**Six-axis collaborative robot arm with two-finger gripper**

**Who needs it**
- System integrators who build machine-tending and assembly cells. They bolt the arm to their own tables and run it beside people, without a fence.
- They want an arm, gripper and camera that work together on the first day.

**Work**
- Payload: 5 kg, held in the gripper.
- Reach: at least 800 mm from the shoulder axis to the last wrist axis.
- Each joint turns at least 150° either way, where the table allows, and reaches 130°/s.
- Repeatability: ±0.05 mm.
- The gripper takes flat-sided and round parts up to 75 mm wide.
- A small USB camera sees the work close to the gripper.

**Safety**
- The arm senses contact with a person and stops.
- If power fails, a standing arm holds itself, and the hand sinks by 50 mm at most.

**Fit**
- Round mounting plate within a 300 mm square, held by four M10 screws on a 230 mm circle.
- Tool face to ISO 9409-1-50-4-M6, with power and signals for the tool.
- Supply from our cabinet: 48 V DC and a CAN bus, about 200 W in ordinary work.
- Arm mass up to 27 kg without plate and gripper, so that two people can lift it into place.

**Environment**
- 0 to 45 °C. IP54 up to the tool face; the gripper handles dry parts.
- A failed joint is changed on site with hand tools.

**Business**
- 500 a year.
- Works cost up to €6,500, without the cabinet.
- We are a machining and assembly shop. All moulds, dies and patterns together may cost €120,000, and we buy no new machines.

# The design

**What 5 kg does at full stretch**

The links set the reach: 408 mm upper arm, 376 mm forearm and 102.5 mm of wrist make 886.5 mm. The worst load lies further out. With the gripper pointing away, the part sits about 230 mm beyond the tool face, or √(102.5² + 324²) = 340 mm from wrist 1, and 1,124 mm from the shoulder.

The part then asks 5 × 9.81 × 1.124 = 55 N m of the shoulder. The gripper adds about 12 N m, and the arm's own weight about 74 N m by estimated module masses. That is about 140 N m at J2. The same sum gives about 67 N m at the elbow and 20 N m at wrist 1.

**Links that pass each other**

If both links lie in one plane, tubes of 76 and 70 mm that begin some 90 mm from the elbow axis meet at about ±135°, short of the 150° asked. So the upper arm stands on the side of the elbow joint, the forearm hangs on that joint's output end, and the two pass beside each other. Every drive can turn ±175°, and software stops it earlier where parts would meet.

Motors in the base with belts would lighten the arm, but belts through five joints are hard to seal and to change on site. I put a complete drive into each joint instead: a T-shaped module with its output at one end, its electronics under a cap at the other, and a mounting face on its side. Six modules need only three housings and two sizes of gear set, shaft and board, which suits the cost aim.

**Gears without backlash**

A planetary gearbox with 3 arcminutes of play moves the hand by 0.00087 × 886.5 = 0.8 mm. That rules it out for ±0.05 mm. Strain wave gears have practically no play, and a 20-bit encoder on the output resolves about 0.005 mm at full reach.

J1 to J3 use size 25 at 121:1, the wrist size 17 at 101:1. With 70% efficiency assumed:

- J2 needs 140 / (121 × 0.7) = 1.65 N m from a 1.8 N m motor, and 524 W of its 600 W at 150°/s.
- J3 is rated at 87 N m, which takes 1.03 N m from a 1.2 N m motor. Its smaller stator allows a 100 mm barrel instead of 120 mm, and saves weight out at the elbow.
- The wrist joints are rated at 24 N m, which takes 0.34 N m from a 0.5 N m motor.

J1 carries no gravity torque, but its bearing takes the tilting moment. Each gear comes in a crossed roller bearing with a flange to order. For J1 to J3 it is ordered for a tilting moment of at least 280 N m, the top of their brakes' slip range.

The upper tube hardly notices these loads. At its turned ends 140 N m gives 140,000 / 12,900 = 11 MPa, tripled at the pin holes to 33 MPa; 6063-T6 endures about 70 MPa. Stiffness matters more: the payload bends the tube by about 0.26 mm at the hand.

**Holding without power**

A friction brake on the motor shaft needs a magnet that pulls against its full spring force, some 150 N here. A pin that drops between the three arms of a steel star needs a spring of only 1 N, and takes half a watt to hold open. Gear friction aside, the star slips between linings at 220 to 280 N m in J1 to J3, above the 207 N m peak torque, which is meant to spare the gear in a hard stop. The motor turns 120° at most before the pin catches. That is 1.0° at J2 and J3 and 1.2° at J4, which adds up to 39 mm at the part.

**Closing a flange nobody can reach**

Once a joint stands on the next one, its gear covers the screws. A flange wider than the barrel would expose them, but adds bulk at every joint. Instead, ten hexagon screws are started in one module's face. Their heads pass through keyholes in the next module's output ring, the module is turned 10 to 13°, and a thin spanner tightens them through a gap of 5 mm, or 3.5 mm in the wrist. One screw stands 3° out of step, so the flange fits one way only.

A stretched silicone band closes the gap. A lip seal closes the turning seam beside it, and foam gaskets close the caps. This is meant to give IP54. It leaves no opening for a fan, so the heat leaves through the cast skin.

**Castings, turnings and the tooling money**

The housings are gravity die cast in A356: 1,000 large, 500 elbow and 1,500 wrist pieces a year. Pressure dies would use up the tooling money. The castings have drafted pockets, and machining stock on the mating faces and the rim. They are painted orange, so that people see the arm move.

The forearm's elbow piece is needed only 500 times and has a curved hollow, so it is sand cast round one core. Caps are injection moulded in PC-ABS. Rings, collars and shafts are turned in our own shop. The links are extruded tubes of 4 mm wall, bonded and pinned into their ends.

Gears, motors, bearings, encoders, brake solenoids and connectors are bought.

**A hand for flat and round parts**

Sliding jaws stay parallel but don't wrap round a part. Simple pivoting jaws don't stay parallel. Each finger is therefore a five-bar linkage. A spring holds its knee on a stop, so it pinches as a parallelogram. A part deep in the hand bends the knee, and the tip curls in.

The 85 mm links swing from 6° to 37°, which opens the pads to 85 mm. One worm drives both fingers at 48:1. The rated 12 N m needs 12 / (0.7 × 48) = 36% efficiency from the worm. Each finger presses with 6 / (0.085 × cos 6°) = 71 N when closed, and 89 N when open. Two pads at 71 N hold 5 kg at rest with a friction of 0.35. Dry rubber gives more, which is all that is left for acceleration. That is too little beside people: a twofold reserve takes 2 × 5 × 9.81 / (2 × 0.35) = 140 N a pad, so the whole gripper drive, from the motor to the worm sectors, must be sized for twice the torque. This adds weight that J2 must carry, and the harder pinch must be checked for a trapped finger. The worm's lead angle is 4.8°, and polished teeth in grease may creep back under vibration, so the driver keeps its torque on while carrying. A power failure takes that torque away, so the gripper motor also needs a brake that closes without current. This would hold a trapped finger too, so the fingers must also open by hand without power. The motor ends 1 mm from the gripper's base, so a brake behind it needs a longer case, which moves the part further out. The brake's torque, and a way to turn the worm by hand against it, have to be worked out with the new drive. The model below has neither the stronger gripper drive, nor the brake, nor a way to open by hand, and can't be released until it has all three.

**Wires through the middle, one cable outside**

Four wires, for 48 V and CAN, run from board to board through a hollow tube in each joint. Grommets grip them at both ends, so they only twist. A board in the tool flange makes 24 V for the tool. The camera's USB cable is 4.5 mm thick, and would leave them too little room to twist in the wrist's 7.8 mm bore. It runs outside, on ties and adhesive clips, with one loop over each wrist joint.

**Building and repair**

Each module is finished on the bench: stator, shaft, seal carrier, rear plate, brake, gear, output ring, wire tube, encoders and board. The arm then goes up from the base, with two pairs of wires connected at each face. The caps, gripper and camera come last. To change a joint, one takes off its cap and its neighbours', disconnects the wires, and frees both of its faces. At a keyhole flange this means rolling back the band, taking out the locating screw and loosening ten screws.

**Check against the brief**

- Payload 5 kg: not met by the present grip, which has no reserve at a friction of 0.35; the arm itself is to be tested. J3 (67 of 87 N m) and the wrist (20 of 24 N m) have margin with the present gripper; J2 has none at full stretch, where the heavier and longer gripper will take it over its gear's lasting 140 N m. J2 then needs a larger gear or a lighter arm. All three loads must be worked out again, J2's also against the 1.8 × 121 × 0.7 = 152 N m that its motor can give. Full load at full speed also exceeds the gear's long-life rating, so cycles should keep such moves short, and the gear's life in them must be worked out.
- Reach: met, 886.5 mm against 800 mm.
- Joint travel: met, as each joint reaches 150° with its neighbours turned clear. The drives allow ±175°, but beyond about 160° at the elbow the folded wrist can meet the shoulder. Combined wrist moves are to be tested with the camera cable.
- Speed: 150°/s and 180°/s by ratio and motor power; to be tested under load.
- Repeatability: to be tested.
- Part width: met, 85 mm against 75 mm. The tips advance 17 mm as they close, which the program must allow for.
- Camera: not shown. The lens looks outward at 45°, past the finger; level with the tips, its view centres some 240 mm from the gripper's axis. It isn't aimed at the part between the pads. The field of view must be worked out, and if it misses the work, the camera moved sideways, clear of the finger that stands in its way, and tilted inward. Its cable bends to an estimated 20 mm radius, where 45 mm is usual, so it is a wear part, and needs wider loops or a suppler cable.
- Contact sensing: by motor current; to be tested, with contact force and stopping path, before it runs without a fence.
- Sinking on power loss: not shown. After 39 mm of free travel by geometry the clutch slips: without gear friction by 1.0° × 140 / (220 − 140) = 1.75° at J2, or 34 mm more, and 50 mm is allowed. More arms on the star would shorten both; this must be worked out, then tested.
- Plate: met, 270 mm across against 300 mm, with four M10 holes on 230 mm.
- Tool face and supply: met; the 200 W is to be tested. Shoulder and elbow at rated torque and full speed draw (524 + 325) / 48 = 18 A, which the cabinet must give for short lifts; the buyer has yet to confirm this.
- Mass: met by estimate, 24 kg of 27 kg; to be weighed.
- IP54 and 0 to 45 °C: to be tested.
- Change on site: met; it needs hex keys, a thin spanner and a screwdriver, and the arm is then calibrated again.
- First day: not shown; the software for arm, gripper and camera has to be written and tested together.
- Cost and tooling: not costed. Shared drives, three housing dies, the sand-cast elbow and our own turning serve them. Quotes must be set against the €6,500 and €120,000, and the ground seats and worm drive against the machines we have.

design.py (build123d, millimetres) builds the pieces and their assembly, and ends with product, the parts list, where each made piece names the folder of its shop programs. Its other words: bodies: what moves as one, the first standing still; joins: how the copies of a body hold; joints: a tree, each at 0 in the pose drawn; stops: copies that meet at the end of a range; loops: pins that close a linkage; couples: gears, screws, belts and cables; followers: pushed along until they touch; springs: their two ends; order: each copy with the way it comes from, and how far; show: about six seconds of the product at work; stands: false if it is held, hung or bolted down; mounted: what a wall, door or bench holds; yearly: how many are made in a year; spec: the ratings, loads, sizes and flows of such a product; drives: what moves each axis; tools: tool points with their payload; harnesses: wires and cables with their ends, holds and runs, cut to length; tolerances: datums, sizes and fits that matter, by piece. Part 1 of 4:

FILE: design.py
"""Six-axis collaborative arm for 5 kg, with a two-finger gripper, on a round plate."""

from functools import cache
from math import acos, asin, atan, atan2, cos, degrees, hypot, pi, radians, sin, tan
from types import SimpleNamespace as Sizes

from build123d import *


# ---------------------------------------------------------------- Axes
SHOULDER_HEIGHT, UPPER_ARM, FOREARM = 122, 408, 376
SHOULDER_STEP, ELBOW_STEP, WRIST_STEP, TOOL_STEP = 140.5, 121.5, 102.5, 94
TRAVEL = 175  # each way from the upright, stretched arm
BASE_TURN = 205
POSE = (-25, -35, -69, -11, -94, -48)

# ---------------------------------------------------------------- Threads and fits
PITCH = {2: 0.4, 2.5: 0.45, 3: 0.5, 4: 0.7, 5: 0.8, 6: 1, 8: 1.25}
CORE = {2: 1.6, 2.5: 2.05, 3: 2.5, 4: 3.3, 5: 4.2, 6: 5, 8: 6.8}
CLEAR = {2: 2.4, 2.5: 2.9, 3: 3.4, 4: 4.5, 5: 5.5, 6: 6.6, 8: 9, 10: 11}
HEAD = {2: 3.8, 2.5: 4.5, 3: 5.5, 4: 7, 5: 8.5, 6: 10, 8: 13}
WELL = {3: 6.5, 4: 8, 5: 9.5, 6: 11}  # counterbores
KEY = {2: 1.5, 2.5: 2, 3: 2.5, 4: 3, 5: 4, 6: 5, 8: 6}
SLIP, SPIGOT, BOND, TIGHT = 0.02, 0.05, 0.05, 0.004  # on the radius: a pilot, a flange's spigot, a glue line, a bearing seat
SHRINK = 0.013  # on the radius: a ground hub on a ground shaft
SNUG = 0.008  # on the radius: the pilots that centre the wave generator, which go into the warmed housing without play
CORD, CORD_GROOVE = 1.5, (2, 1.15)  # the gear room's O-rings, and their grooves, wide and deep
LEAD = 0.5  # lead-in chamfers
POINT = 0.3  # a drill's point, in diameters

# ---------------------------------------------------------------- Keyhole flanges between the modules
RIM, FLANGE, LIP = 5.5, 6.5, 2  # centring rim, keyhole flange, lip that carries the band and on which the seam's seal runs
BAND_SEAT, SEAM_GAP, FACE_GAP = 0.8, 0.3, 0.5  # the band's share of the lip; from band to cover ring; from output ring to the gear's flange
BAND_STRETCH = 1  # on the radius; it keeps a silicone band tight on its ring when the joint is warm
COVER_WALL, COVER_PROUD, SEAM_PRESS = 1, 0.5, 0.3  # the cover ring over the gear's flange, and how far its seal is drawn into the lip
BOLT_ANGLES = (30, 60, 90, 120, 153, 210, 240, 270, 300, 330)  # one stands out of step, so that a flange goes on one way only
CLOCK, CLOCK_Z, CLOCK_SCREW, CLOCK_SPOT, NOTCH = 3, 2.5, 5, 0.2, 3.2  # the radial screw that clocks a flange, its spot face, and the shoulder collar's notch for its tip
CLOCK_BORE = (3.3, 3.5)  # a keyhole flange takes the tip in a blind hole, which leaves its face and the band's seat whole
HEXAGON = {3: (5.5, 2), 5: (8, 3.5)}  # the keyhole screws' heads, across and high
CAPTIVE_WASHER = {3: (6, 0.5), 5: (9, 1)}  # bridges the slot and still passes the eye


def keyhole_flange(**sizes):
    f = Sizes(**sizes)
    f.top, f.band = FLANGE + f.gap + LIP, FLANGE + f.gap + BAND_SEAT
    f.cover = f.r + COVER_PROUD - COVER_WALL
    f.thread = f.length - CAPTIVE_WASHER[f.screw][1] - FLANGE + 1.6 * PITCH[f.screw]
    return f


BASE_FACE = keyhole_flange(name="Large", r=58.5, spigot=55.5, bolts=48.5, neck=42.5, gap=5, screw=5, length=16, eye=10, twist=10)
ELBOW_FACE = keyhole_flange(name="Elbow", r=49, spigot=46.5, bolts=40, neck=34.5, gap=5, screw=5, length=16, eye=10, twist=12)
ARM_FACE = keyhole_flange(name="Upper arm", r=44, spigot=41.5, bolts=35, neck=29.5, gap=5, screw=5, length=16, eye=10, twist=13)
WRIST_FACE = keyhole_flange(name="Wrist", r=38, spigot=35.5, bolts=30.5, neck=26.5, gap=3.5, screw=3, length=12, eye=7, twist=12)

# ---------------------------------------------------------------- Joint modules
# A module stands on its output face, z = 0, with its cap toward +z and its side face toward +x.
# Above the rear plate all modules are stacked alike; heights from the plate's top
# The brake star lies between two linings, pressed by a disc spring whose force hardly changes with wear; a snap ring sets its height.
#   With friction of 0.35 to 0.45 the arm's joints slip at 220 to 280 N m, the wrist's at 69 to 89: over their peaks, under their gears' limits
HUB_FLANGE, LINING_T, STAR_T, PRESSURE_T, HUB_FLAT = (0.7, 2), 0.8, 1.52, 0.91, 0.8
STAR_Z = HUB_FLANGE[1] + LINING_T
PRESSURE_Z = STAR_Z + STAR_T + LINING_T
# At full speed the gap between two of the star's arms passes in 5.3 ms or more; the pin's spring of 1 N sinks it right through the star in 3.4 ms
STAR_ARMS, STAR_TIP, STAR_FACET, STAR_PLAY = 3, 2.4, (1.2, 0.9), 0.15
MOTOR_RING_Z, HUB_END, READER_Z, OUTPUT_RING_Z, RING_SCREW_Z, RING_STEP = 9.5, 11.2, 12, 14.4, 17, 1
BOARD_Z, BOARD_T, BOARD_HOLE, TUBE_END, TUBE_FLAT, TUBE_BEARING_W, STANDOFF = 20, 1.6, 6, 18.6, 0.3, 4, 45
PIN_STROKE, PIN_STEM, PIN_COLLAR, SOLENOID_Z, SOLENOID_TOP, SOLENOID_FOOT = 2.5, 4, 9, 7.5, 17, 2
GUIDE_D, GUIDE_L, GUIDE_SEAT = 7, 8, 6  # the pin's hardened bush, DIN 179
SOLENOID_SCREWS = [(9, -4.5), (9, 4.5)]
# Round the rear plate, in degrees from the side face
STANDOFF_ANGLES, SPACER_ANGLES, POST_ANGLES, PLATE_ANGLES = (60, 180, 300), (25, 140, 260), (45, 225), (84, 160, 200, 276)
MOTOR_LEAD, READER_LEAD, SOLENOID_ANGLE, RING_SCREW_ANGLE = 110, 240, 330, 160
PILOT_L, PILOT_STEP, PILOT_WALL = 5, 1, 1.5  # the rear plate's pilot has a bore of its own, clear of the stator's glue
WIRE_WAY, WIRE_WAY_TOP, LEAD_WAY = 14, 7, 8
TRUNK_HOLES, BRANCH_HOLES = {"power": (1.9, 4.2), "bus": (-2.6, 2)}, {"power": (1.6, 3), "bus": (-1.9, 2)}  # in the grommets: place and bore
TUBE_FLANGE_T, TUBE_HUB, RING_PILOT = 3, 18, 1.5
SEAL_T, CARRIER_T, CARRIER_NIP, CARRIER_SCREWS = 4, 5.5, 0.2, 3  # the seal's carrier clamps the front bearing, and stops short of its pocket's floor
CAP_WALL, CAP_TOP, CAP_NOTCH, CAP_EDGE, CAP_DRAFT, CAP_BEAD, CAP_FALL, CAP_ROOT = 2.2, 51, 3.8, 5, 1, 1.3, 3, 4
CAP_LEDGE, CAP_GROOVE, CAP_GROOVE_PITCH, RIM_BEAD = (3.5, 1.5), (2.5, 0.5), 6, (3, 0.5)  # wide and deep
RIM_SPIGOT, SKIRT, SKIRT_PLAY = (2.5, 0.5), 2.2, 0.3  # the housing's rim, high and set back; the cap's skirt reaches down round it
GASKET_T, GASKET_GAP, GASKET_W, SEAL_WASHER = 3, 2, 2.6, 0.5  # self-adhesive closed-cell foam, squeezed by a third when the cap sits on its standoffs
RIB, CAST_WALL, CAST_DRAFT, RIM_STOCK = 3, 3.5, 2, 1.1
CREASE, NOSE, BOSS_POCKET, FACE_RELIEF = 1, (3.5, 5), 3, 0.3  # depths of the flanks' crease, of the pockets between the screws and of the output face's middle

# Gear set, shaft, bearings, brake, encoders and board come in two sizes
# Snap rings are groove radius, thickness and width; disc springs are outside, bore, thickness, free height and fitted height
# A star's arm is its width at the root, and the radius there
ARM_DRIVE = Sizes(name="Arm", front=20, web=55, web_end=69, iron=(75.5, 96.5), coil=4.5, rear=102.5, seat=105, top=113, spring=1.5,
                  gear_size=25, flexspline=31.75, spline=42.5, wave_w=14, clip=(11.45, 1.2), seal=16, carrier=27, carrier_screws=22.5,
                  bearing="6805", journal=12.5, inner_ring=14.4, bearing_r=18.5, bearing_w=7, shaft_ring=(12.1, 1.2, 1.75), shaft_bore=9, rotor_seat=14,
                  tube_d=15.875, tube_wall=1.6, tube=7.5, tube_bearing=("6702", 8.4, 10.5), tube_hub=10.5, tube_screws=14.5, tube_flange=19, grommet=6.5,
                  neck=14.3, hub=15, hub_ring=(14.6, 1.5, 2.3), disc=(46.5, 30.5, 0.6, 1.5, 0.85), washer=23.5, star_root=19, star_arm=(5, 5), pin=32,
                  ring=20, posts=35, spacers=38, board=44, ratio=121, speed=150, peak=207)
WRIST_DRIVE = Sizes(name="Wrist", front=17.5, web=41, web_end=53, iron=(59, 79), coil=4, rear=84.5, seat=86, top=93, spring=1.5,
                    gear_size=17, flexspline=21.6, spline=30, wave_w=9, clip=(6.7, 1), seal=10.5, carrier=20, carrier_screws=15.5,
                    bearing="6802", journal=7.5, inner_ring=8.95, bearing_r=12, bearing_w=5, shaft_ring=(7.2, 1.2, 1.75), shaft_bore=5.5, rotor_seat=9,
                    tube_d=10.2, tube_wall=1.2, tube=5, tube_bearing=("6700", 5.7, 7.5), tube_hub=7.5, tube_screws=10.5, tube_flange=15, grommet=4,
                    neck=8.9, hub=10, hub_ring=(9.6, 1.2, 1.75), disc=(31.7, 20.4, 0.4, 1.1, 0.6), washer=16, star_root=13.5, star_arm=(3.6, 3), pin=21.5,
                    ring=14, posts=27.5, spacers=28, board=34, ratio=101, speed=180, peak=34)

# The middle of each socket's row of pins, and its turn: 48 V and bus from the side face (J1, J3) and from the tube (J2, J4),
#   motor, brake and encoders (J5 to J7), and the wrist's fused 48 V (J8)
ARM_DRIVE.sockets = {"J1": (21, 0, 90), "J3": (30, -10, 90), "J2": (2, 27, 0), "J4": (9, -11, 0), "J5": (-14.5, 17, 180),
                     "J6": (*polar(34, SOLENOID_ANGLE - 15), 0), "J7": (*polar(32, READER_LEAD), 0), "J8": (13, 18, 0)}
WRIST_DRIVE.sockets = {"J1": (17, 6, 90), "J3": (17, -5, 90), "J2": (-14, 6, 270), "J4": (-14, -5, 270), "J5": (*polar(20, MOTOR_LEAD), 180),
                       "J6": (*polar(24, SOLENOID_ANGLE - 15), 0), "J7": (*polar(22, READER_LEAD), 0)}

# The size 25 gear bears 87 N m at 2000 rpm, 140 as a lasting mean at less speed, 217 in starts and stops and 395 once; size 17 bears 31, 51, 70 and 143
LARGE = Sizes(name="Large", drive=ARM_DRIVE, out=BASE_FACE, side=BASE_FACE, r=60, centre=79, rim=(112.5, 143.5), blend=5, room=53.5, standoffs=50,
              gear=48, gear_screw=4, gear_screws=12, gear_circle=53.5, race=40, out_screw=6, out_circle=32, stator=42.5, rotor=26,
              plate_screw=5, plate_screws=48.5, rated=140)
ELBOW = Sizes(name="Elbow", drive=ARM_DRIVE, out=ELBOW_FACE, side=ARM_FACE, r=50, centre=79, rim=(100.5, 133.5), blend=6, room=46, standoffs=42,
              gear=42.5, gear_screw=3, gear_screws=20, gear_circle=45.5, race=33, out_screw=6, out_circle=27, stator=35, rotor=21.5,
              plate_screw=4, plate_screws=41, rated=87)
WRIST = Sizes(name="Wrist", drive=WRIST_DRIVE, out=WRIST_FACE, side=WRIST_FACE, r=39, centre=61, rim=(92.5, 109.5), blend=5, room=35.5, standoffs=31.5,
              gear=30, gear_screw=3, gear_screws=8, gear_circle=34, race=25, out_screw=4, out_circle=20.5, stator=25, rotor=15,
              plate_screw=3, plate_screws=31, rated=24)
LARGE.face, ELBOW.face, WRIST.face = SHOULDER_STEP - LARGE.centre, 62, WRIST_STEP - WRIST.centre
LARGE.holes, ELBOW.holes, WRIST.holes = TRUNK_HOLES, BRANCH_HOLES, BRANCH_HOLES
MODULES = {m.name: m for m in (LARGE, ELBOW, WRIST)}
OUT_SCREWS = [quarter + a for quarter in range(0, 360, 90) for a in (-15, 15)]
TUBE_SCREWS, SHAFT_FLAT, WAVE_STEP, CLIP_NOSE = 4, 0.5, 0.5, 3

# ---------------------------------------------------------------- Plate, base and links
PLATE_R, PLATE_T, PLATE_EDGE, TABLE_BOLTS = 135, 19.05, 1, 115
FOOT_R, FOOT_T, FOOT_BOLTS, FOOT_PIN, FOOT_SLOT, FOOT_WASHER, BASE_BORE = 86, 12, 74, 6, 9, 1.6, 40
FOOT_RIM, FOOT_SHOULDER, FOOT_SCALLOP = 5, (65, 42), 22  # the foot is a cone from its rim to its shoulder, with a scallop for each bolt
FOOT_BOLT_ANGLES, FOOT_PIN_ANGLES = (45, 135, 225, 315), (90, 270)
BASE_H = SHOULDER_HEIGHT - LARGE.centre
INLET_Z, INLET_FACE, INLET_THREAD, INLET_L, INLET_SPOT = 28.5, 60, 20, 17, 28  # M20 x 1.5 socket of the robot cable
EARTH_AT, EARTH_POCKET, EARTH_THREAD, EARTH_LUG = 46, 7, 8.5, 0.8  # the earth screw lies in a pocket of the base's top face
UPPER_TUBE = Sizes(d=76.2, wall=4, seat=37.5, grip=28, pins=22)
FORE_TUBE = Sizes(d=69.85, wall=4, seat=33.5, grip=20, pins=10)
COLLAR_FLOOR, COLLAR_SEAT, COLLAR_NECK, COLLAR_BORE, COLLAR_CONE = 12, 12.5, 42, 33, (14, 30)
TOP_COLLAR_FLOOR, FORE_END_FLOOR, NECK_WALL = 22, 15, 6
ELBOW_OFFSET, ELBOW_REACH, ELBOW_NECK = ELBOW_STEP - ELBOW.centre, 92, 37.5
UPPER_TUBE.length = UPPER_ARM - LARGE.face - ELBOW.face - COLLAR_FLOOR - TOP_COLLAR_FLOOR
FORE_TUBE.length = FOREARM - WRIST.face - FORE_END_FLOOR - ELBOW_REACH + FORE_TUBE.grip
TUBE_PIN, TUBE_PIN_L = 4, 10  # two flush pins back up each bonded tube end, right through its wall
# Round sections of the elbow casting, each from a point inside the bend to a point outside it (x, z)
ELBOW_SKIN = [((-49, 0), (49, 0)), ((-49.1, -0.8), (48.5, -13)), ((-49.6, -2), (42, -37)), ((-50.6, -3), (26, -60)),
              ((-52.2, -3.9), (2, -75)), ((-55, -4.6), (-26, -80.5)), ((-62, -5), (-54, -80.5)),
              ((-76, -5), (-76, -80)), ((-ELBOW_REACH, -5), (-ELBOW_REACH, -80))]
ELBOW_ROOM = [((-31, 10), (31, 10)), ((-31, -3), (31, -10)), ((-33, -10), (33, -32)),
              ((-43, -14), (0, -69.5)), ((-51, -14), (-27, -75)), ((-62, -13.5), (-54, -73.5)),
              ((-76, -13), (-76, -72)), ((-ELBOW_REACH - 5, -13), (-ELBOW_REACH - 5, -72))]

# ---------------------------------------------------------------- Tool flange, ISO 9409-1-50-4-M6; z = 0 on its keyhole face
TOOL_FACE, TOOL_RING_T, TOOL_ROOM, TOOL_FLOOR, TOOL_RING_BORE = WRIST.centre - TOOL_STEP, 6, 26, -20, 23
ISO_CIRCLE, ISO_RECESS, ISO_SPIGOT, ISO_STEP, ISO_PIN, ISO_THREAD = 25, 15.75, 31.5, 6, 6, 8.5
ISO_ANGLES, TOOL_SCREWS, TOOL_SCREW_COUNT = (45, 135, 225, 315), 30, 12
TOOL_BOARD_R, TOOL_BOARD_SCREWS, TOOL_BOARD_ANGLES, TOOL_SPACER = 25, 20, (0, 160, 270), 3
TOOL_PLUG_ANGLES = {"J1": 215, "J3": 315}
TOOL_SOCKET_ANGLE, TOOL_SOCKET_Z, TOOL_SOCKET_FACE, TOOL_SOCKET_SPOT = 90, -13, 37, 12  # M8 x 0.5 socket
SOCKET_NUT, SOCKET_COLLAR = (10, 3), 4  # the socket is turned until its key faces the right way, and then locked by its nut

# ---------------------------------------------------------------- Gripper; points are (across, along) from the tool face
COUPLING_R, COUPLING_T, COUPLING_PILOT, LUG_END, LUG_W, LUG_LIP = 40, 10, 3, 58, 28, (5, 20)
CAMERA_T, CAMERA_W, CAMERA_H, CAMERA_SCREWS, CAMERA_CABLE = 15, 32, 38, [(-7, 5), (7, 5)], 4.5
CAMERA_FACET, CAMERA_LENS = 8, 8  # its lens lies in the lower outer edge, and looks past the finger at the table beside the gripper
DISC_R, DISC_T, DISC_PILOT = 37.5, 7, 10
DISC_SCREWS = [(x, y) for x in (-6, 6) for y in (-31.5, 31.5)]
CASE_TOP, CASE_END, CASE_T, CASE_EDGE, CASE_CORNER = COUPLING_T + DISC_T, 146, 25, 10, 13
CASE_SLOT, CASE_ROOM, CASE_HOLLOW = 10.4, 13, 22  # depths from the parting face: for the links, for the bearing blocks, and for motor and cable
CASE_FLANK = [(38, 104), (31, CASE_END)]
CASE_SHOULDER, CASE_BULGE = [(35, CASE_TOP)], [(-37, 67), (-67, 54), (-52, CASE_TOP)]  # the bulge is the room in which the motor's cable turns
CASE_SCREWS, CASE_WELL = [(29, 35), (-40, 25), (29, 69), (-29, 69), (0, 128)], 11  # from the back
CASE_TOP_SCREWS = (28.5, 8)
CASE_DOWELS, CASE_DOWEL_L = [(29, 44), (0, 138)], 10  # the halves are dowelled, and their four axle holes reamed in line
CRANK_PIVOT, LINK_PIVOT, KNEE, CRANK_DROP = (30, 86), (20, 106), (44, 0), 28  # the open cranks slope down by this angle
LINK, LINK_R, LINK_W, TONGUE, CHEEK, PIN, AXLE_L = 85, 5.5, 20, 10.5, 4.76, 4, 45
SHUT_ANGLE, STROKE, PAD_T = 6, 85, 2
PAD_FACE = LINK_PIVOT[0] + LINK * sin(radians(SHUT_ANGLE))  # from the inner link's end
OPEN_ANGLE = degrees(asin(sin(radians(SHUT_ANGLE)) + STROKE / 2 / LINK))
LINK_END = (LINK * sin(radians(OPEN_ANGLE)), LINK * cos(radians(OPEN_ANGLE)))
OUTER_END = polar(LINK, 90 - OPEN_ANGLE - CRANK_DROP)  # the same step, seen from the crank
OVER_OPEN, CRANK_R, CRANK_HUB, CASE_GAP = 1.5, 6, 8.5, 0.3  # degrees to the open stop; round hubs close the greased gear room with a narrow gap
# Each finger is a five-bar linkage. A spring holds its knee on a stop, as a parallelogram; work that lies deep in the hand bends the knee, and the tip curls in.
# The lines of outer and inner link cross level with the pad's upper part, so that a pinch presses the knee onto its stop
KNEE_STOP, KNEE_TRAVEL = (31, 5.5), 30
KNEE_BEND = degrees(atan2(OUTER_END[1], OUTER_END[0] - KNEE[0]))
KNEE_NOSE, OVER_BENT = 10, 0.5  # the crank's nose lies within the outer link's outline, and stops it so many degrees past its full travel
KNEE_SPRING = Sizes(at=(13.5, 0), wire=1, r=3, turns=7, legs=(7.5, 19.5), toe=28)  # wound up by 75 degrees, 95 N mm
KNUCKLE = (CRANK_PIVOT[0] - LINK_PIVOT[0], CRANK_PIVOT[1] - LINK_PIVOT[1])
TIP_PINS, TIP_ROOT, TIP_SHOULDER, TIP_END, PAD_L = [(-22.5, 7), (-15.5, 12)], [(-19.5, 2), (-10.5, 11)], 17.5, 59, 38
KNUCKLE_PINS, KNUCKLE_HEEL = [*TIP_PINS, (0, 0), KNUCKLE], (13.5, -10)
SIDE_PLAY, RUN, GRIP = 0.2, 0.03, -0.02  # of a link between cheeks; of a reamed hole that runs or grips on a pin
# One self-locking worm drives both sectors
MODULE, WHEEL_TEETH, WHEEL_W, WORM_R, WORM_L, BACKLASH, DRIVE_PIN, SECTOR_HALF = 1, 48, 7, 6, 18, 0.15, 13, 26.25
SECTOR_TURN, THROAT_R = 180 - 15, 6.35
WORM_HELIX = degrees(atan(MODULE / 2 / WORM_R))
BLOCK_W, BLOCK_Z, PALM_W, PALM_Z = 58, (50, 61), 14.4, (108, 120)
THRUST_R, THRUST_T, THRUST_SEAT, WORM_HUB = 6, 4.5, 1.3, 5.5  # a ball thrust bearing at each end takes the worm's push of up to 750 N
END_PLAY, MOTOR_PILOT, WORM_NECK = 0.05, (6.5, 2), 7
WORM_BEARING_Z, WORM_SHOULDER = BLOCK_Z[0] + MOTOR_PILOT[1] + 0.3, BLOCK_Z[1] - THRUST_SEAT + THRUST_T + END_PLAY
WORM_END = PALM_Z[0] + THRUST_SEAT + 4.3
PIVOT_BUSH, PIVOT_BUSH_L = 5.5, 4
MOTOR_R, MOTOR_L, MOTOR_SCREWS, MOTOR_SHAFT, WORM_SCREW = 21, 32, 15, 20, BLOCK_Z[1] + 6
MOTOR_ANGLES, MOTOR_CABLE, CABLE_WAY, GROMMET_HOLE = (30, 150, 210, 330), (-44, 39), 13, 8
MOTOR_ROOM, WORM_ROOM, CABLE_ROOM = (44, 70), (34, 94), (-45, 44, 10)  # width and end of the first two, centre and radius of the last
TIE_W, TIE_T, MOUNT_R, MOUNT_L = 4.8, 1.2, 20.5, 10
CLIP_PAD, CLIP_EYE, CLIP_W = (7, 2), 7, 6  # the camera cable's clips
HAND_CLIP, NECK_CLIP, CAP_CLIP = (16, 100), (-12, 245, 280), (124, 90, 170)  # on the case's back; on J6's neck and J5's cap, by height, angle and lean
WORK_BLOCK, WORK_AT, WORK_TURN = (38.1, 127, 112), (-101, -686), 42

LOW = (Align.CENTER, Align.CENTER, Align.MIN)
HIGH = (Align.CENTER, Align.CENTER, Align.MAX)


# ---------------------------------------------------------------- Features
def polar(r, angle):
    return r * cos(radians(angle)), r * sin(radians(angle))


def ring_of(r, angles):
    """Points on a circle: at these angles, or so many evenly spaced astride the x axis."""
    if isinstance(angles, int):
        angles = [(k + 0.5) * 360 / angles for k in range(angles)]
    return [polar(r, a) for a in angles]


def from_top(points, z):
    return [Pos(x, y, z) for x, y in points]


def from_below(points, z):
    return [Pos(x, y, z) * Rot(180, 0, 0) for x, y in points]


def from_side(r, angle, z):
    return Rot(0, 0, angle) * Pos(r, 0, z) * Rot(0, 90, 0)


def chamfered(profile):
    """Corners (r, z); a third number is that corner's chamfer."""
    out = []
    for before, (r, z, *size), after in zip(profile[-1:] + profile, profile, profile[1:] + profile[:1]):
        for a, b, *_ in (before, after) if size else ():
            share = size[0] / hypot(a - r, b - z)
            out.append((r + (a - r) * share, z + (b - z) * share))
        if not size:
            out.append((r, z))
    return out


def rectangle(r0, r1, z0, z1):
    return [(r0, z0), (r1, z0), (r1, z1), (r0, z1)]


def cord_groove(r, z):
    """An O-ring's groove in a pilot of this radius."""
    width, depth = CORD_GROOVE
    return [(r, z - width / 2), (r - depth, z - width / 2), (r - depth, z + width / 2), (r, z + width / 2)]


def half_section(profile):
    with BuildSketch(Plane.XZ) as sketch:
        Polygon(*chamfered(profile), align=None)
    return sketch.sketch


def turned(profile):
    with BuildPart() as part:
        revolve(half_section(profile), Axis.Z)
    return part.part


def cut_at(places, tool):
    with Locations(*places):
        add(tool, mode=Mode.SUBTRACT)


def drill(places, d, depth, blind=False):
    cut_at(places, turned([(0, 0), (d / 2, 0), (d / 2, -depth), (0, -depth - POINT * d * blind)]))


def tap(places, d, depth):
    """Blind threads, drilled two pitches deeper."""
    r, floor = CORE[d] / 2, -depth - 2 * PITCH[d]
    cut_at(places, turned([(0, 0), (d / 2, 0), (d / 2, -depth), (r, -depth), (r, floor), (0, floor - POINT * CORE[d])]))


def counterbore(places, d, well, depth):
    drill(places, CLEAR[d], depth)
    drill(places, WELL[d], well)


def countersink(places, d, depth):
    r, head = CLEAR[d] / 2, 1.12 * d
    cut_at(places, turned([(0, 0), (head, 0), (r, r - head), (r, -depth), (0, -depth)]))


def rounded_polygon(corners, radius):
    with BuildSketch() as sketch:
        Polygon(*corners, align=None)
        fillet(sketch.vertices(), radius)
    return sketch.sketch


def bar(points, r):
    """A link's outline: round-ended bars from point to point."""
    with BuildSketch() as sketch:
        for a, b in zip(points, points[1:]):
            SlotCenterPoint(((a[0] + b[0]) / 2, (a[1] + b[1]) / 2), b, 2 * r)
    return sketch.sketch


def clock_seat(f):
    return from_side(f.r - CLOCK_SPOT, 0, CLOCK_Z)


def clock_hole(f, at=Location()):
    drill([at * clock_seat(f) * Pos(0, 0, 5)], WELL[CLOCK], 5)
    drill([at * clock_seat(f)], CLOCK, f.r - f.spigot + 1)


def mounting_holes(f, at=Location()):
    """The ten threads and the clocking thread of a face that takes a keyhole flange."""
    tap([at * p for p in from_top(ring_of(f.bolts, BOLT_ANGLES), 0)], f.screw, f.thread)
    clock_hole(f, at)


def rim_recess(f):
    return [(0, 0), (f.spigot, 0), (f.spigot, RIM - LEAD), (f.spigot + LEAD, RIM), (0, RIM)]


def spool(f):
    """The outside of a keyhole flange: the flange, the spanner's gap and the band's lip."""
    r = f.spigot - SPIGOT
    return [(r, 0, LEAD), (r, FLANGE), (f.neck, FLANGE), (f.neck, FLANGE + f.gap), (r, FLANGE + f.gap)]


def clock_notch(f, depth):
    with BuildSketch() as notch:
        with Locations((f.r, 0)):
            SlotOverall(2 * (CLOCK_SCREW + CLOCK_SPOT) + NOTCH, NOTCH)
    extrude(notch.sketch, depth, mode=Mode.SUBTRACT)


def clock_bore(f):
    return [from_side(f.spigot - SPIGOT, 0, CLOCK_Z)]


def keyholes(f):
    with BuildSketch() as slots:
        for a in BOLT_ANGLES:
            add(bar([polar(f.bolts, a), polar(f.bolts, a + f.twist)], CLEAR[f.screw] / 2))
    extrude(slots.sketch, FLANGE, mode=Mode.SUBTRACT)
    drill(from_below(ring_of(f.bolts, [a + f.twist for a in BOLT_ANGLES]), 0), f.eye, FLANGE)
    drill(clock_bore(f), *CLOCK_BORE, blind=True)


# ---------------------------------------------------------------- Joint module: made pieces
def side_face(m):
    return Plane((m.face, 0, m.centre), x_dir=(0, 0, 1), z_dir=(1, 0, 0)).location


def rim_plane(m, lift=0):
    """The slanted seam between housing and cap."""
    slope = (m.rim[1] - m.rim[0]) / (2 * m.r)
    return Plane((0, 0, sum(m.rim) / 2), x_dir=(1, 0, slope), z_dir=(-slope, 0, 1)).offset(lift)


def nose_relief(m):
    """What the barrel loses ahead of the arched crease on each flank; the large one steps down once more to its nose."""
    z, run, flank = m.drive.front, 0.4, m.r - CREASE
    nose = [(flank, z + NOSE[1]), (m.out.r, z + NOSE[0])] if flank > m.out.r else []
    with BuildPart() as part:
        revolve(half_section([(m.out.r, z - 4), (m.r + 0.5, z - 4), (m.r + 0.5, z + 0.7 * m.r), (flank, z + 0.7 * m.r), *nose]), Axis.Z)
        for height in (-5, 0.8 * m.r):
            with BuildSketch(Plane.XY.offset(z + height)):
                with Locations((0.06 * m.r, 0)):
                    Ellipse(m.r + run * height, m.r + run * (height - 0.58 * m.r), rotation=180)
        loft(ruled=True, mode=Mode.SUBTRACT)
    return part.part


def rim_bead(m):
    """Its lower flank slopes, so that it leaves the die."""
    with BuildPart() as part:
        Cylinder(m.r + RIM_BEAD[1], m.rim[1] + 20, align=LOW, rotation=(0, 0, 180))
        split(bisect_by=rim_plane(m, -RIM_SPIGOT[0] - RIM_BEAD[0] - 2 * RIM_BEAD[1]), keep=Keep.TOP)
        chamfer(part.faces().filter_by(GeomType.PLANE).sort_by(Axis.Z)[0].edges(), 2 * RIM_BEAD[1])
    return part.part


def rim_rebate(m):
    """The room for the cap's skirt."""
    with BuildPart() as part:
        Cylinder(m.r + 2, m.rim[1] + 21, align=LOW, rotation=(0, 0, 180))
        Cylinder(m.r - RIM_SPIGOT[1], m.rim[1] + 21, align=LOW, rotation=(0, 0, 180), mode=Mode.SUBTRACT)
        split(bisect_by=rim_plane(m, -RIM_SPIGOT[0]), keep=Keep.TOP)
    return part.part


@cache
def housing_skin(name, stock=0):
    """The T-shaped outside, with stock on its two mating faces and its rim for the casting."""
    m = MODULES[name]
    with BuildPart() as part:
        Cylinder(m.r, m.rim[1] + 20, align=LOW, rotation=(0, 0, 180))
        with BuildSketch(Plane(side_face(m)).offset(-m.face)):
            Circle(m.side.r)
        extrude(amount=m.face + RIM + stock)
        fillet([e for e in part.edges() if e.geom_type not in (GeomType.LINE, GeomType.CIRCLE)], m.blend)
        add(rim_bead(m))
        add(rim_rebate(m), mode=Mode.SUBTRACT)
        split(bisect_by=Plane.XY.offset(m.drive.front - stock), keep=Keep.TOP)
        split(bisect_by=rim_plane(m, min(stock, RIM_STOCK)), keep=Keep.BOTTOM)
        add(nose_relief(m), mode=Mode.SUBTRACT)
        if m.rim[0] < m.drive.seat:  # the rear plate's seat rises into the cap
            revolve(half_section([(0, m.rim[0]), (m.room + 0.15, m.rim[0]), (m.room - 0.1 * stock, m.drive.seat + stock), (0, m.drive.seat + stock)]), Axis.Z)
    return part.part


def front_bearing(d):
    """From and to: the bearing that locates the motor shaft both ways."""
    return d.web + CARRIER_T, d.web + CARRIER_T + d.bearing_w


def housing_bore(m):
    """From the front: gear seat, pocket of the seal's carrier, bearing seat, stator seat, the rear plate's seat, room for the electronics"""
    d, gear, stator, pilot = m.drive, m.gear - SNUG, m.stator + SLIP, m.stator + PILOT_STEP - SNUG
    (face, shoulder), seat, land = front_bearing(d), d.bearing_r - TIGHT, d.bearing_r - 1.5
    return [(0, d.front), (gear + LEAD, d.front), (gear, d.front + LEAD), (gear, d.web), (d.carrier, d.web, LEAD),
            (d.carrier, face + CARRIER_NIP), (seat, face + CARRIER_NIP, LEAD), (seat, shoulder), (land, shoulder), (land, d.web_end),
            (m.stator - 1, d.web_end), (m.stator - 1, d.iron[0]), (stator, d.iron[0]), (stator, d.seat - PILOT_L),
            (pilot, d.seat - PILOT_L), (pilot, d.seat, LEAD), (m.room, d.seat), (m.room, m.rim[1] + 1), (0, m.rim[1] + 1)]


def face_pockets(m):
    """The pockets between the ribs and between the screws' bosses of the side face, and the wire way from its middle to the rear room."""
    d, eye, cell, top = m.drive, 0.3 * m.side.r, m.side.bolts - m.side.screw - 1, Plane(side_face(m)).offset(2)
    with BuildPart() as part:
        with BuildSketch(top) as cells:
            Circle(cell)
            Circle(eye + RIB, mode=Mode.SUBTRACT)
            for a in range(0, 180, 30):
                Rectangle(2 * m.r, RIB, rotation=a, mode=Mode.SUBTRACT)
            Polygon((0, 0), polar(2 * m.r, -30), polar(2 * m.r, 30), align=None, mode=Mode.SUBTRACT)
            fillet(cells.vertices(), 1.5)
        extrude(amount=-0.35 * m.r, taper=CAST_DRAFT)
        walls = [(0, 0), (m.gear + CAST_WALL, 0), (m.gear + CAST_WALL, d.web + 2), (m.stator + CAST_WALL, d.web + 7), (m.stator + CAST_WALL, d.seat - 9),
                 (m.room + CAST_WALL, d.seat - 2), (m.room + CAST_WALL, m.rim[1]), (0, m.rim[1])]
        revolve(half_section(walls), Axis.Z, mode=Mode.SUBTRACT)
        with BuildSketch(top) as between_bosses:
            Circle(m.side.spigot - 2.2)
            Circle(cell + RIB, mode=Mode.SUBTRACT)
            for a in (0, 180, *BOLT_ANGLES):
                add(bar([(0, 0), polar(m.r, a)], m.side.screw + 0.5), mode=Mode.SUBTRACT)
            fillet(between_bosses.vertices(), 1.5)
        extrude(amount=-BOSS_POCKET - 2, taper=CAST_DRAFT)
        with BuildSketch(top) as way:
            Circle(eye)
            Rectangle(d.seat + WIRE_WAY_TOP - m.centre, WIRE_WAY - 2 * (m is WRIST), align=(Align.MIN, Align.CENTER))
            fillet([v for v in way.vertices() if abs(v.Y) > 1], 2)
        extrude(amount=m.stator + 3 - m.face - 2, taper=CAST_DRAFT)
    return part.part


def gear_thread(m):
    return 2.4 * m.gear_screw


def plate_thread(m):
    return 2.3 * m.plate_screw


def housing(m):
    d = m.drive
    with BuildPart() as part:
        add(housing_skin(m.name))
        revolve(half_section(housing_bore(m)), Axis.Z, mode=Mode.SUBTRACT)
        cut_at([side_face(m)], turned(rim_recess(m.side)))
        add(face_pockets(m), mode=Mode.SUBTRACT)
        mounting_holes(m.side, side_face(m))
        tap(from_below(ring_of(m.gear_circle, m.gear_screws), d.front), m.gear_screw, gear_thread(m))
        drill(from_below(ring_of(d.carrier_screws, CARRIER_SCREWS), d.web), 3, d.web_end - d.web)
        tap(from_top(ring_of(m.plate_screws, PLATE_ANGLES), d.seat), m.plate_screw, plate_thread(m))
    return part.part


def rim_drum(m, r, top):
    """A drafted drum on the module's axis, from the edge of the cap's skirt to this height over the slanted rim."""
    stretch = 1 / rim_plane(m).z_dir.Z
    with BuildPart() as part:
        for lift in (-SKIRT, top):
            size = r - (lift + SKIRT) * tan(radians(CAP_DRAFT))
            with BuildSketch(Plane(Pos(0, 0, lift * stretch) * rim_plane(m).location)):
                Ellipse(size * stretch, size)
        loft(ruled=True)
    return part.part


def cap_socket(m):
    """It holds the gasket, and centres the cap on the housing's rim."""
    return rim_drum(m, m.r - RIM_SPIGOT[1] + SKIRT_PLAY, GASKET_GAP)


def cap_facet(m, inset=0):
    slope = CAP_FALL / (0.6 * m.r)
    return Plane((-0.4 * m.r, 0, m.drive.top + CAP_TOP - inset), x_dir=(1, 0, slope), z_dir=(-slope, 0, 1))


def cap_flank(m, z):
    """The crown's radius at this height."""
    return m.r - (z - m.rim[0] + CAP_ROOT) * tan(radians(CAP_DRAFT))


def cap_form(m, inset):
    """The cap's crown, less a wall: a drafted drum with three screw notches; the wrist's has a ledge round its top, and a sloping facet."""
    z0, z1, r = m.rim[0] - CAP_ROOT, m.drive.top + CAP_TOP - inset, m.r - inset
    crown, (ledge, drop) = cap_flank(m, z1) - inset, CAP_LEDGE
    with BuildPart() as part:
        with BuildSketch(Plane.XZ) as section:
            if m is WRIST:
                Polygon((0, z0), (r, z0), (crown, z1 - drop), (crown - ledge, z1 - drop), (crown - ledge - 1, z1), (0, z1), align=None)
            else:
                Polygon((0, z0), (r, z0), (crown, z1), (0, z1), align=None)
            fillet(section.vertices().sort_by(Axis.X)[-2], (ledge - 0.5 if m is WRIST else CAP_EDGE) - inset)
        revolve(axis=Axis.Z)
        if m is WRIST:
            split(bisect_by=cap_facet(m, inset), keep=Keep.BOTTOM)
        with BuildSketch(Plane.XY.offset(z1 - CAP_NOTCH)):
            for a in STANDOFF_ANGLES:
                add(bar([polar(m.standoffs, a), polar(m.r + 5, a)], 3.5 + inset))
        extrude(amount=CAP_NOTCH + 1, taper=-5, mode=Mode.SUBTRACT)
    return part.part


def cap_skin(m):
    """The cap's outside: the crown, the skirt round its slanted rim and, on the arm's joints, slanting grooves across its top."""
    field, (width, depth) = m.standoffs - 6, CAP_GROOVE
    count = int((field - width) / CAP_GROOVE_PITCH)
    with BuildPart() as part:
        add(cap_form(m, 0))
        split(bisect_by=rim_plane(m, GASKET_GAP), keep=Keep.TOP)
        add(rim_drum(m, m.r + CAP_BEAD, GASKET_GAP + CAP_WALL))
        for k in () if m is WRIST else range(-count, count + 1):
            with BuildSketch(Plane.XY.offset(m.drive.top + CAP_TOP).rotated((0, 0, 45))):
                with Locations((0, k * CAP_GROOVE_PITCH)):
                    SlotOverall(2 * (field**2 - (k * CAP_GROOVE_PITCH) ** 2) ** 0.5, width)
            extrude(amount=-depth, taper=20, mode=Mode.SUBTRACT)
    return part.part


def cap(m):
    with BuildPart() as part:
        add(cap_skin(m))
        add(cap_socket(m), mode=Mode.SUBTRACT)
        add(cap_form(m, CAP_WALL), mode=Mode.SUBTRACT)
        drill(from_top(ring_of(m.standoffs, STANDOFF_ANGLES), m.drive.top + CAP_TOP), CLEAR[3], CAP_NOTCH + CAP_WALL)
    return part.part


def cap_gasket(m):
    r, stretch = m.r - RIM_SPIGOT[1], 1 / rim_plane(m).z_dir.Z
    with BuildPart() as part:
        with BuildSketch():
            Ellipse(r * stretch, r)
            Ellipse((r - GASKET_W) * stretch, r - GASKET_W, mode=Mode.SUBTRACT)
        extrude(amount=GASKET_T)
    return part.part


def gasket_place(m):
    """It is drawn unsqueezed: half of its squeeze in the cap, and half in the housing's rim."""
    return Pos(0, 0, GASKET_GAP / 2 / rim_plane(m).z_dir.Z) * rim_plane(m, -GASKET_T / 2).location


def band_profile(f):
    """The elastic band over the spanner's gap, its bore drawn unstretched; its rib sits in the gap."""
    r, z0, z1 = f.spigot - BAND_STRETCH, FLANGE + 0.1, FLANGE + f.gap - 0.1
    return [(r, RIM), (f.r, RIM, 0.3), (f.r, f.band, 0.3), (r, f.band), (r, z1), (r - 0.6, z1 - 0.4), (r - 0.6, z0 + 0.4), (r, z0)]


def cover_ring_profile(m):
    """The hard ring beside the band. It is bonded over the gear's steel flange, against the housing, and carries the seam's seal."""
    r, z = m.out.cover, m.out.band + SEAM_GAP
    return [(r, z), (r + COVER_WALL, z, 0.3), (r + COVER_WALL, m.drive.front, 0.3), (r, m.drive.front, 0.3)]


def seam_seal_profile(f):
    """Its heel is bonded into the cover ring; its greased lip leans outward, and runs on the output ring"""
    tip, heel, z0, z1 = f.spigot - SPIGOT - SEAM_PRESS, f.cover - 1, f.band + SEAM_GAP, f.top + FACE_GAP
    return [(tip, z0), (heel, z1 - 0.9), (heel, z0), (f.cover, z0), (f.cover, z1), (heel - 0.2, z1), (tip, z0 + 0.8)]


def output_ring_profile(m):
    d, f = m.drive, m.out
    return [(d.tube_hub + 0.25, TUBE_FLANGE_T), (d.tube_flange, TUBE_FLANGE_T), (d.tube_flange, FACE_RELIEF, 0.3), (f.neck - 1.5, FACE_RELIEF), (f.neck - 1, 0),
            *spool(f), (f.spigot - SPIGOT, f.top), (m.race, f.top, 0.3), (m.race, f.top - RING_PILOT), (d.tube_hub + 0.25, f.top - RING_PILOT)]


def output_ring(m):
    with BuildPart() as part:
        revolve(half_section(output_ring_profile(m)), Axis.Z)
        keyholes(m.out)
        counterbore(from_below(ring_of(m.out_circle, OUT_SCREWS), 0), m.out_screw, m.out_screw + 0.5, m.out.top)
        drill(from_below(ring_of(m.drive.tube_screws, TUBE_SCREWS), 0), 3, m.out.top)
    return part.part


def rear_plate_profile(m):
    """Its pilot is a collar that reaches down round the motor's coils."""
    d, pilot = m.drive, m.stator + PILOT_STEP
    floor, end = d.rear + d.bearing_w + d.spring, d.seat - PILOT_L + 0.3
    return [(d.bearing_r + TIGHT / 2, d.rear, LEAD), (pilot - PILOT_WALL, d.rear), (pilot - PILOT_WALL, end), (pilot, end, LEAD), (pilot, d.seat),
            (m.room - 0.5, d.seat), (m.room - 0.5, d.top, LEAD), (d.neck + 0.8, d.top), (d.neck + 0.8, floor), (d.bearing_r + TIGHT / 2, floor)]


def solenoid_place(d):
    return Rot(0, 0, SOLENOID_ANGLE) * Pos(d.pin, 0, d.top)


def solenoid_screws(d):
    return [tuple((solenoid_place(d) * Pos(x, y)).position)[:2] for x, y in SOLENOID_SCREWS]


def pillar_points(m):
    return ring_of(m.standoffs, STANDOFF_ANGLES) + ring_of(m.drive.spacers, SPACER_ANGLES) + ring_of(m.drive.posts, POST_ANGLES)


def plate_notches(m):
    """Ways for the arm's wires and the motor's leads: angle, radius of the round end's centre, width."""
    return [(0, m.stator + PILOT_STEP + 0.5 + WIRE_WAY / 2, WIRE_WAY), (MOTOR_LEAD, m.stator - 4, LEAD_WAY)]


def rear_plate(m):
    d = m.drive
    with BuildPart() as part:
        revolve(half_section(rear_plate_profile(m)), Axis.Z)
        with BuildSketch(Plane.XY.offset(d.top)):
            for a, r, w in plate_notches(m):
                add(bar([polar(r, a), polar(m.r + 5, a)], w / 2))
        extrude(amount=d.seat - PILOT_L - d.top, mode=Mode.SUBTRACT)
        drill(from_top(ring_of(m.plate_screws, PLATE_ANGLES), d.top), CLEAR[m.plate_screw], d.top - d.rear)
        drill(from_top(pillar_points(m), d.top), 3, d.top - d.rear)
        drill(from_top(solenoid_screws(d), d.top), 2.5, d.top - d.rear)
        drill([solenoid_place(d)], CLEAR[PIN_STEM], d.top - d.rear)
        drill([solenoid_place(d)], GUIDE_D - 0.2, GUIDE_SEAT)
        drill([solenoid_place(d)], GUIDE_D + GRIP, GUIDE_SEAT - LEAD)
    return part.part


def carrier_cord(d):
    return d.carrier - SLIP, d.web + 3


def seal_carrier_profile(d):
    r, z, relief = d.carrier - SLIP, front_bearing(d)[0], d.bearing_r - 1.5
    return [(d.seal, d.web, 0.3), (r, d.web), *cord_groove(*carrier_cord(d)), (r, z, LEAD), (relief, z), (relief, z - 0.5), (d.seal - 1, z - 0.5),
            (d.seal - 1, d.web + SEAL_T), (d.seal, d.web + SEAL_T)]


def seal_carrier(d):
    with BuildPart() as part:
        revolve(half_section(seal_carrier_profile(d)), Axis.Z)
        countersink(from_below(ring_of(d.carrier_screws, CARRIER_SCREWS), d.web), 3, CARRIER_T)
    return part.part


def wave_front(d):
    return d.web - 1.5 - d.wave_w


def ring_groove(ring, r, z0, z1):
    return [(r, z0), (ring[0], z0), (ring[0], z1), (r, z1)]


def shaft_grooves(d):
    """For the wave generator's circlip and the front bearing's snap ring: from and to."""
    return [(z - ring[1] - 0.1, z) for ring, z in ((d.clip, wave_front(d)), (d.shaft_ring, front_bearing(d)[0]))]


def shaft_end(d):
    return d.top + HUB_END - TUBE_BEARING_W


def motor_shaft_profile(d):
    """Seats of wave generator, seal and bearing, rotor, bearing and brake hub"""
    nose, shoulder, end, (clip, ring) = wave_front(d) - CLIP_NOSE, front_bearing(d)[1], shaft_end(d), shaft_grooves(d)
    wave, journal, seat = d.journal - WAVE_STEP + 0.01, d.journal + TIGHT, d.rotor_seat - SLIP
    return [(d.shaft_bore, nose), (wave, nose, 0.3), *ring_groove(d.clip, wave, *clip), (wave, d.web - 1.5), (journal, d.web - 1.5, 0.2),
            *ring_groove(d.shaft_ring, journal, *ring), (journal, shoulder), (seat, shoulder, 0.3), (seat, d.iron[0] - 2), (d.rotor_seat + 1.5, d.iron[0] - 2),
            (d.rotor_seat + 1.5, d.iron[0]), (seat, d.iron[0]), (seat, d.rear, 0.3), (journal, d.rear), (journal, end, 0.2), (d.shaft_bore, end, 0.8)]


def motor_shaft(d):
    with BuildPart() as part:
        revolve(half_section(motor_shaft_profile(d)), Axis.Z)
        with Locations((0, 0, d.web - 2.5)):
            with PolarLocations(d.journal - WAVE_STEP - SHAFT_FLAT + 2, 2):
                Box(4, 2 * d.journal, d.wave_w + CLIP_NOSE, align=HIGH, mode=Mode.SUBTRACT)
    return part.part


def hub_groove(d):
    z = d.top + PRESSURE_Z + PRESSURE_T + d.disc[-1]
    return z, z + d.hub_ring[1] + 0.1


def brake_hub_profile(d):
    """Outside, the clutch and the motor's encoder ring; inside, the shaft and the wire tube's bearing"""
    z0, (z1, z2), step, end = d.rear + d.bearing_w, (d.top + z for z in HUB_FLANGE), d.top + MOTOR_RING_Z, d.top + HUB_END
    bore, seat = d.journal + TIGHT - SHRINK, d.tube_bearing[2] - TIGHT
    return [(bore, z0, 0.3), (d.neck, z0), (d.neck, z1), (d.star_root, z1), (d.star_root, z2), (d.hub, z2), *ring_groove(d.hub_ring, d.hub, *hub_groove(d)),
            (d.hub, step, 0.2), (d.hub - RING_STEP, step), (d.hub - RING_STEP, end, 0.3), (seat, end, 0.3), (seat, shaft_end(d) + 0.3), (bore, shaft_end(d) + 0.3)]


def brake_hub(d):
    with BuildPart() as part:
        revolve(half_section(brake_hub_profile(d)), Axis.Z)
        with Locations((0, 0, d.top + PRESSURE_Z - 0.6)):
            with PolarLocations(d.hub - HUB_FLAT + 2, 2):
                Box(4, 2 * d.hub, HUB_END, align=LOW, mode=Mode.SUBTRACT)
    return part.part


def brake_star(d):
    """The only piece that the pin stops dead. A tapered arm takes its swing as a spring: the larger star's 0.11 J with 600 N and 0.3 mm"""
    (width, root_radius), (long, deep), tip = d.star_arm, STAR_FACET, d.pin - PIN_STEM / 2 - 0.5
    flank = [(d.star_root - 1.5, -width / 2), (tip - long, -STAR_TIP / 2), (tip, deep - STAR_TIP / 2)]
    with BuildPart() as part:
        with BuildSketch() as star:
            Circle(d.star_root)
            with PolarLocations(0, STAR_ARMS):
                Polygon(*flank, *[(x, -y) for x, y in reversed(flank)], align=None)
            fillet([v for v in star.vertices() if hypot(v.X, v.Y) < d.star_root + 1], root_radius)
            Circle(d.hub + STAR_PLAY, mode=Mode.SUBTRACT)
        extrude(amount=STAR_T)
    return part.part


def brake_pressure_washer(d):
    """Turns with the hub, on its two flats"""
    with BuildPart() as part:
        with BuildSketch():
            Circle(d.washer)
            Circle(d.hub + STAR_PLAY, mode=Mode.SUBTRACT)
            with PolarLocations(d.hub - HUB_FLAT + STAR_PLAY + 1, 2):
                Rectangle(2, d.hub)
        extrude(amount=PRESSURE_T)
    return part.part


def hub_cord(d):
    """It seals in the gear's own bore, behind both faces of the output ring."""
    return d.tube_hub, TUBE_HUB - 3


def tube_flange_profile(d):
    """Its face lies back with the output ring's middle, so that only the land round the keyhole screws bears"""
    r = d.tube_flange - SLIP
    return [(d.grommet, FACE_RELIEF, 0.3), (r, FACE_RELIEF), (r, TUBE_FLANGE_T, 0.3), (d.tube_hub, TUBE_FLANGE_T), *cord_groove(*hub_cord(d)),
            (d.tube_hub, TUBE_HUB, LEAD), (d.tube + SLIP / 2, TUBE_HUB, 0.3), (d.tube + SLIP / 2, TUBE_FLANGE_T), (d.grommet, TUBE_FLANGE_T)]


def tube_screw_seats(d):
    return from_below(ring_of(d.tube_screws, TUBE_SCREWS), FACE_RELIEF)


def tube_flange(d):
    with BuildPart() as part:
        revolve(half_section(tube_flange_profile(d)), Axis.Z)
        countersink(tube_screw_seats(d), 3, TUBE_FLANGE_T)
    return part.part

def wire_tube(d):
    """Ground all along for its flange, bearing and encoder ring, with a flat for that ring's screw"""
    with BuildPart() as part:
        with BuildSketch(Plane.XY.offset(TUBE_FLANGE_T)):
            Circle(d.tube - SLIP / 2)
            Circle(d.tube_d / 2 - d.tube_wall, mode=Mode.SUBTRACT)
        extrude(amount=d.top + TUBE_END - TUBE_FLANGE_T)
        with Locations((d.tube - TUBE_FLAT + 1, 0, d.top + OUTPUT_RING_Z)):
            Box(2, 2 * d.tube, TUBE_END, align=LOW, mode=Mode.SUBTRACT)
    return part.part


def board_notches(d):
    """Round bites in the board's edge, for the wires and the cap's standoffs: angle, radius."""
    return [(0, 7), (MOTOR_LEAD, 5.5), (READER_LEAD, 3.5), (SOLENOID_ANGLE, 3.5), *((a, 6) for a in STANDOFF_ANGLES)]


def drive_board(d):
    with BuildPart() as part:
        with BuildSketch():
            Circle(d.board)
            Circle(BOARD_HOLE, mode=Mode.SUBTRACT)
            for a, r in board_notches(d):
                with Locations(polar(d.board, a)):
                    Circle(r, mode=Mode.SUBTRACT)
            with Locations(*ring_of(d.spacers, SPACER_ANGLES)):
                Circle(1.6, mode=Mode.SUBTRACT)
        extrude(amount=BOARD_T)
    return part.part


# ---------------------------------------------------------------- Joint module: bought units
def race(m, play):
    """The crossed rollers' vee, from the front to the back."""
    r, z0, z1 = m.race - SLIP + play, m.out.top + FACE_GAP, race_end(m)
    z = (z0 + z1) / 2
    return [(r, z - 2.5), (r + 2.5, z), (r, z + 2.5), (r, z1)]


def race_end(m):
    return m.out.top + 2.6 * m.out_screw


def gear_screw_seat(m):
    return m.out.top + 0.7 + m.gear_screw


def spline_front(d):
    return d.web - 1 - d.wave_w


def gear_cord(m):
    return m.gear, race_end(m)


def race_seal_room(m):
    z = m.out.top + FACE_GAP
    return m.race + 3.5, z, z + 2


def roller_outer_ring(m):
    """It carries the circular spline, the rollers' seal, and the unit's flange and pilot."""
    d, z1, (seal, z0, seal_end), heads = m.drive, m.drive.front, race_seal_room(m), ring_of(m.gear_circle, m.gear_screws)
    with BuildPart() as part:
        revolve(half_section([(seal, z0), (seal, seal_end), (m.race + SLIP, seal_end), *race(m, 2 * SLIP), (m.race + 0.5, race_end(m) + 1),
                              (d.spline - 6, spline_front(d)), (d.spline - 0.3, spline_front(d)), (m.gear, race_end(m) + 2.5),
                              *reversed(cord_groove(*gear_cord(m))), (m.gear, z1), (m.out.cover - BOND, z1), (m.out.cover - BOND, z0, 0.3)]), Axis.Z)
        drill(from_below(heads, z0), CLEAR[m.gear_screw], z1 - z0)
        with BuildSketch(Plane.XY.offset(z0)):
            for ends in zip(heads, ring_of(m.r + 5, m.gear_screws)):
                add(bar(ends, HEAD[m.gear_screw] / 2 + 0.2))
        extrude(amount=gear_screw_seat(m) - z0, mode=Mode.SUBTRACT)
    return part.part


def race_seal(m):
    (r, z0, z1), lip = race_seal_room(m), m.race - SLIP
    return turned([(lip + 0.6, z0), (r, z0), (r, z1), (r - 0.8, z1), (r - 0.8, z0 + 0.8), (lip + 1.3, z0 + 0.8), (lip + 1, z1 - 0.2), (lip + 0.3, z1 - 0.2),
                   (lip, z1 - 0.6)])


def roller_inner_ring(m):
    z, bore = m.out.top - RING_PILOT, m.drive.tube_hub + 0.08
    with BuildPart() as part:
        revolve(half_section([(bore, z, 1), (m.race - SLIP, z, LEAD), *race(m, 0), (bore, race_end(m))]), Axis.Z)
        drill(from_below(ring_of(m.out_circle, OUT_SCREWS), z), m.out_screw, 2 * m.out_screw)
    return part.part


def circular_spline(d):
    return turned([(d.flexspline + 0.2, spline_front(d)), (d.spline - SPIGOT, spline_front(d)), (d.spline - SPIGOT, d.web - 1, LEAD), (d.flexspline + 0.2, d.web - 1)])


def flexspline(m):
    d, z, r = m.drive, race_end(m), m.drive.flexspline
    return turned([(d.tube_hub + 1, z), (r, z, 1), (r, d.web - 1.5), (r - 0.8, d.web - 1.5), (r - 0.8, z + 1.5), (r / 2 + 2, z + 1.5), (r / 2 + 2, z + 4),
                   (d.tube_hub + 1, z + 4)])


def wave_generator(d):
    r, z0, z1 = d.flexspline - 0.9, wave_front(d), d.web - 1.5
    with BuildPart() as part:
        revolve(half_section([(d.journal - WAVE_STEP, z0), (d.journal + 4, z0), (d.journal + 4, z0 + 2), (r, z0 + 2, LEAD), (r, z1, LEAD),
                              (d.journal - WAVE_STEP, z1)]), Axis.Z)
        with Locations((0, 0, z0)):
            with PolarLocations(d.journal - WAVE_STEP - SHAFT_FLAT + 1.03, 2):
                Box(2, 8, d.wave_w - 1.5, align=LOW)
    return part.part


def stator(m):
    (z0, z1), coil, bore = m.drive.iron, m.drive.coil, m.rotor + 0.5
    with BuildPart() as part:
        with BuildSketch(Plane.XY.offset(z0 - coil)):
            Circle(m.stator - 1.8)
            Circle(bore + 1, mode=Mode.SUBTRACT)
            for a in range(MOTOR_LEAD - 105, 180, 30):
                Rectangle(2 * m.stator, 1, rotation=a, mode=Mode.SUBTRACT)
        extrude(amount=z1 - z0 + 2 * coil)
        revolve(half_section(rectangle(bore, m.stator, z0, z1)), Axis.Z)
    return part.part


def rotor(m):
    return turned(rectangle(m.drive.rotor_seat, m.rotor, *m.drive.iron))


def inner_ring(bore, r, width):
    return turned([(bore, 0, 0.3), (r, 0), (r, width), (bore, width, 0.3)])


def outer_ring(inner, r, width):
    return turned([(inner + 0.2, 0), (r, 0, 0.3), (r, width, 0.3), (inner + 0.2, width)])


def wave_spring(d):
    """Drawn a little into the faces that it presses on."""
    r, low, high = d.bearing_r - 0.3, -0.15, d.spring - 0.15
    crests = [(r * k / 2, low if k % 2 else high) for k in range(-3, 4)]
    with BuildPart() as part:
        with BuildSketch(Plane.XZ):
            Polygon(*crests, *[(x, z + 0.3) for x, z in reversed(crests)], align=None)
        extrude(amount=r + 1, both=True)
        revolve(half_section(rectangle(r - 1.8, r - 0.1, -1, 3)), Axis.Z, mode=Mode.INTERSECT)
    return part.part


def disc_spring(d):
    """Drawn a little into the faces that it presses on, with 150 N in the arm and 82 N in the wrist."""
    outside, bore, thick, _, fitted = d.disc
    return turned([(bore / 2, fitted + 0.1 - thick), (outside / 2, -0.1), (outside / 2, thick - 0.1), (bore / 2, fitted + 0.1)])


def brake_lining(d):
    return turned(rectangle(d.hub + 0.25, d.star_root, 0, LINING_T))


def snap_ring(r, thick, width):
    with BuildPart() as part:
        with BuildSketch():
            Circle(r + width)
            Circle(r, mode=Mode.SUBTRACT)
            Rectangle(2, 2 * r, align=(Align.CENTER, Align.MIN), mode=Mode.SUBTRACT)
        extrude(amount=thick)
    return part.part


def circlip(d):
    r, thick = d.clip
    with BuildPart() as part:
        with BuildSketch():
            with Locations((-0.5, 0)):
                Circle(1.2 * r + 0.4)
            with Locations(*ring_of(r + 1.9, [s * degrees(2.4 / (r + 1.9)) for s in (-1, 1)])):
                Circle(1.85)
                Circle(0.85, mode=Mode.SUBTRACT)
            Circle(r, mode=Mode.SUBTRACT)
            Rectangle(2 * r, 1.4, align=(Align.MIN, Align.CENTER), mode=Mode.SUBTRACT)
        extrude(amount=-thick)
    return part.part


def shaft_seal(d):
    r, lip = d.seal + SLIP, d.journal
    return turned([(r - 0.9, 0), (r, 0), (r, SEAL_T, 0.3), (lip + 0.8, SEAL_T), (lip, 1.5), (lip + 0.5, 0.7), (lip + 1.2, 0.7), (lip + 1.5, SEAL_T - 1.2),
                   (r - 0.9, SEAL_T - 1.2)])


def o_ring(r):
    """As it lies stretched in the groove of a pilot of this radius."""
    with BuildPart() as part:
        Torus(r - CORD_GROOVE[1] / 2, CORD / 2)
    return part.part


def motor_encoder_ring(d):
    return turned(rectangle(d.hub - RING_STEP + SLIP, d.ring, 0, HUB_END - MOTOR_RING_Z))


def ring_screw(d):
    return from_side(d.tube - TUBE_FLAT + 3, 0, RING_SCREW_Z - OUTPUT_RING_Z)


def output_encoder_ring(d):
    """Its nose stops on the inner ring of the tube's bearing."""
    nose, z0, z1, hub = d.tube_bearing[1], HUB_END - OUTPUT_RING_Z, TUBE_END - OUTPUT_RING_Z, ring_screw(d).position.X
    with BuildPart() as part:
        revolve(half_section([(d.tube, z0), (nose, z0), (nose, 0), (d.ring, 0), (d.ring, 1.5), (hub, 1.5), (hub, z1), (d.tube, z1)]), Axis.Z)
        drill([ring_screw(d)], 2, 4)
    return part.part
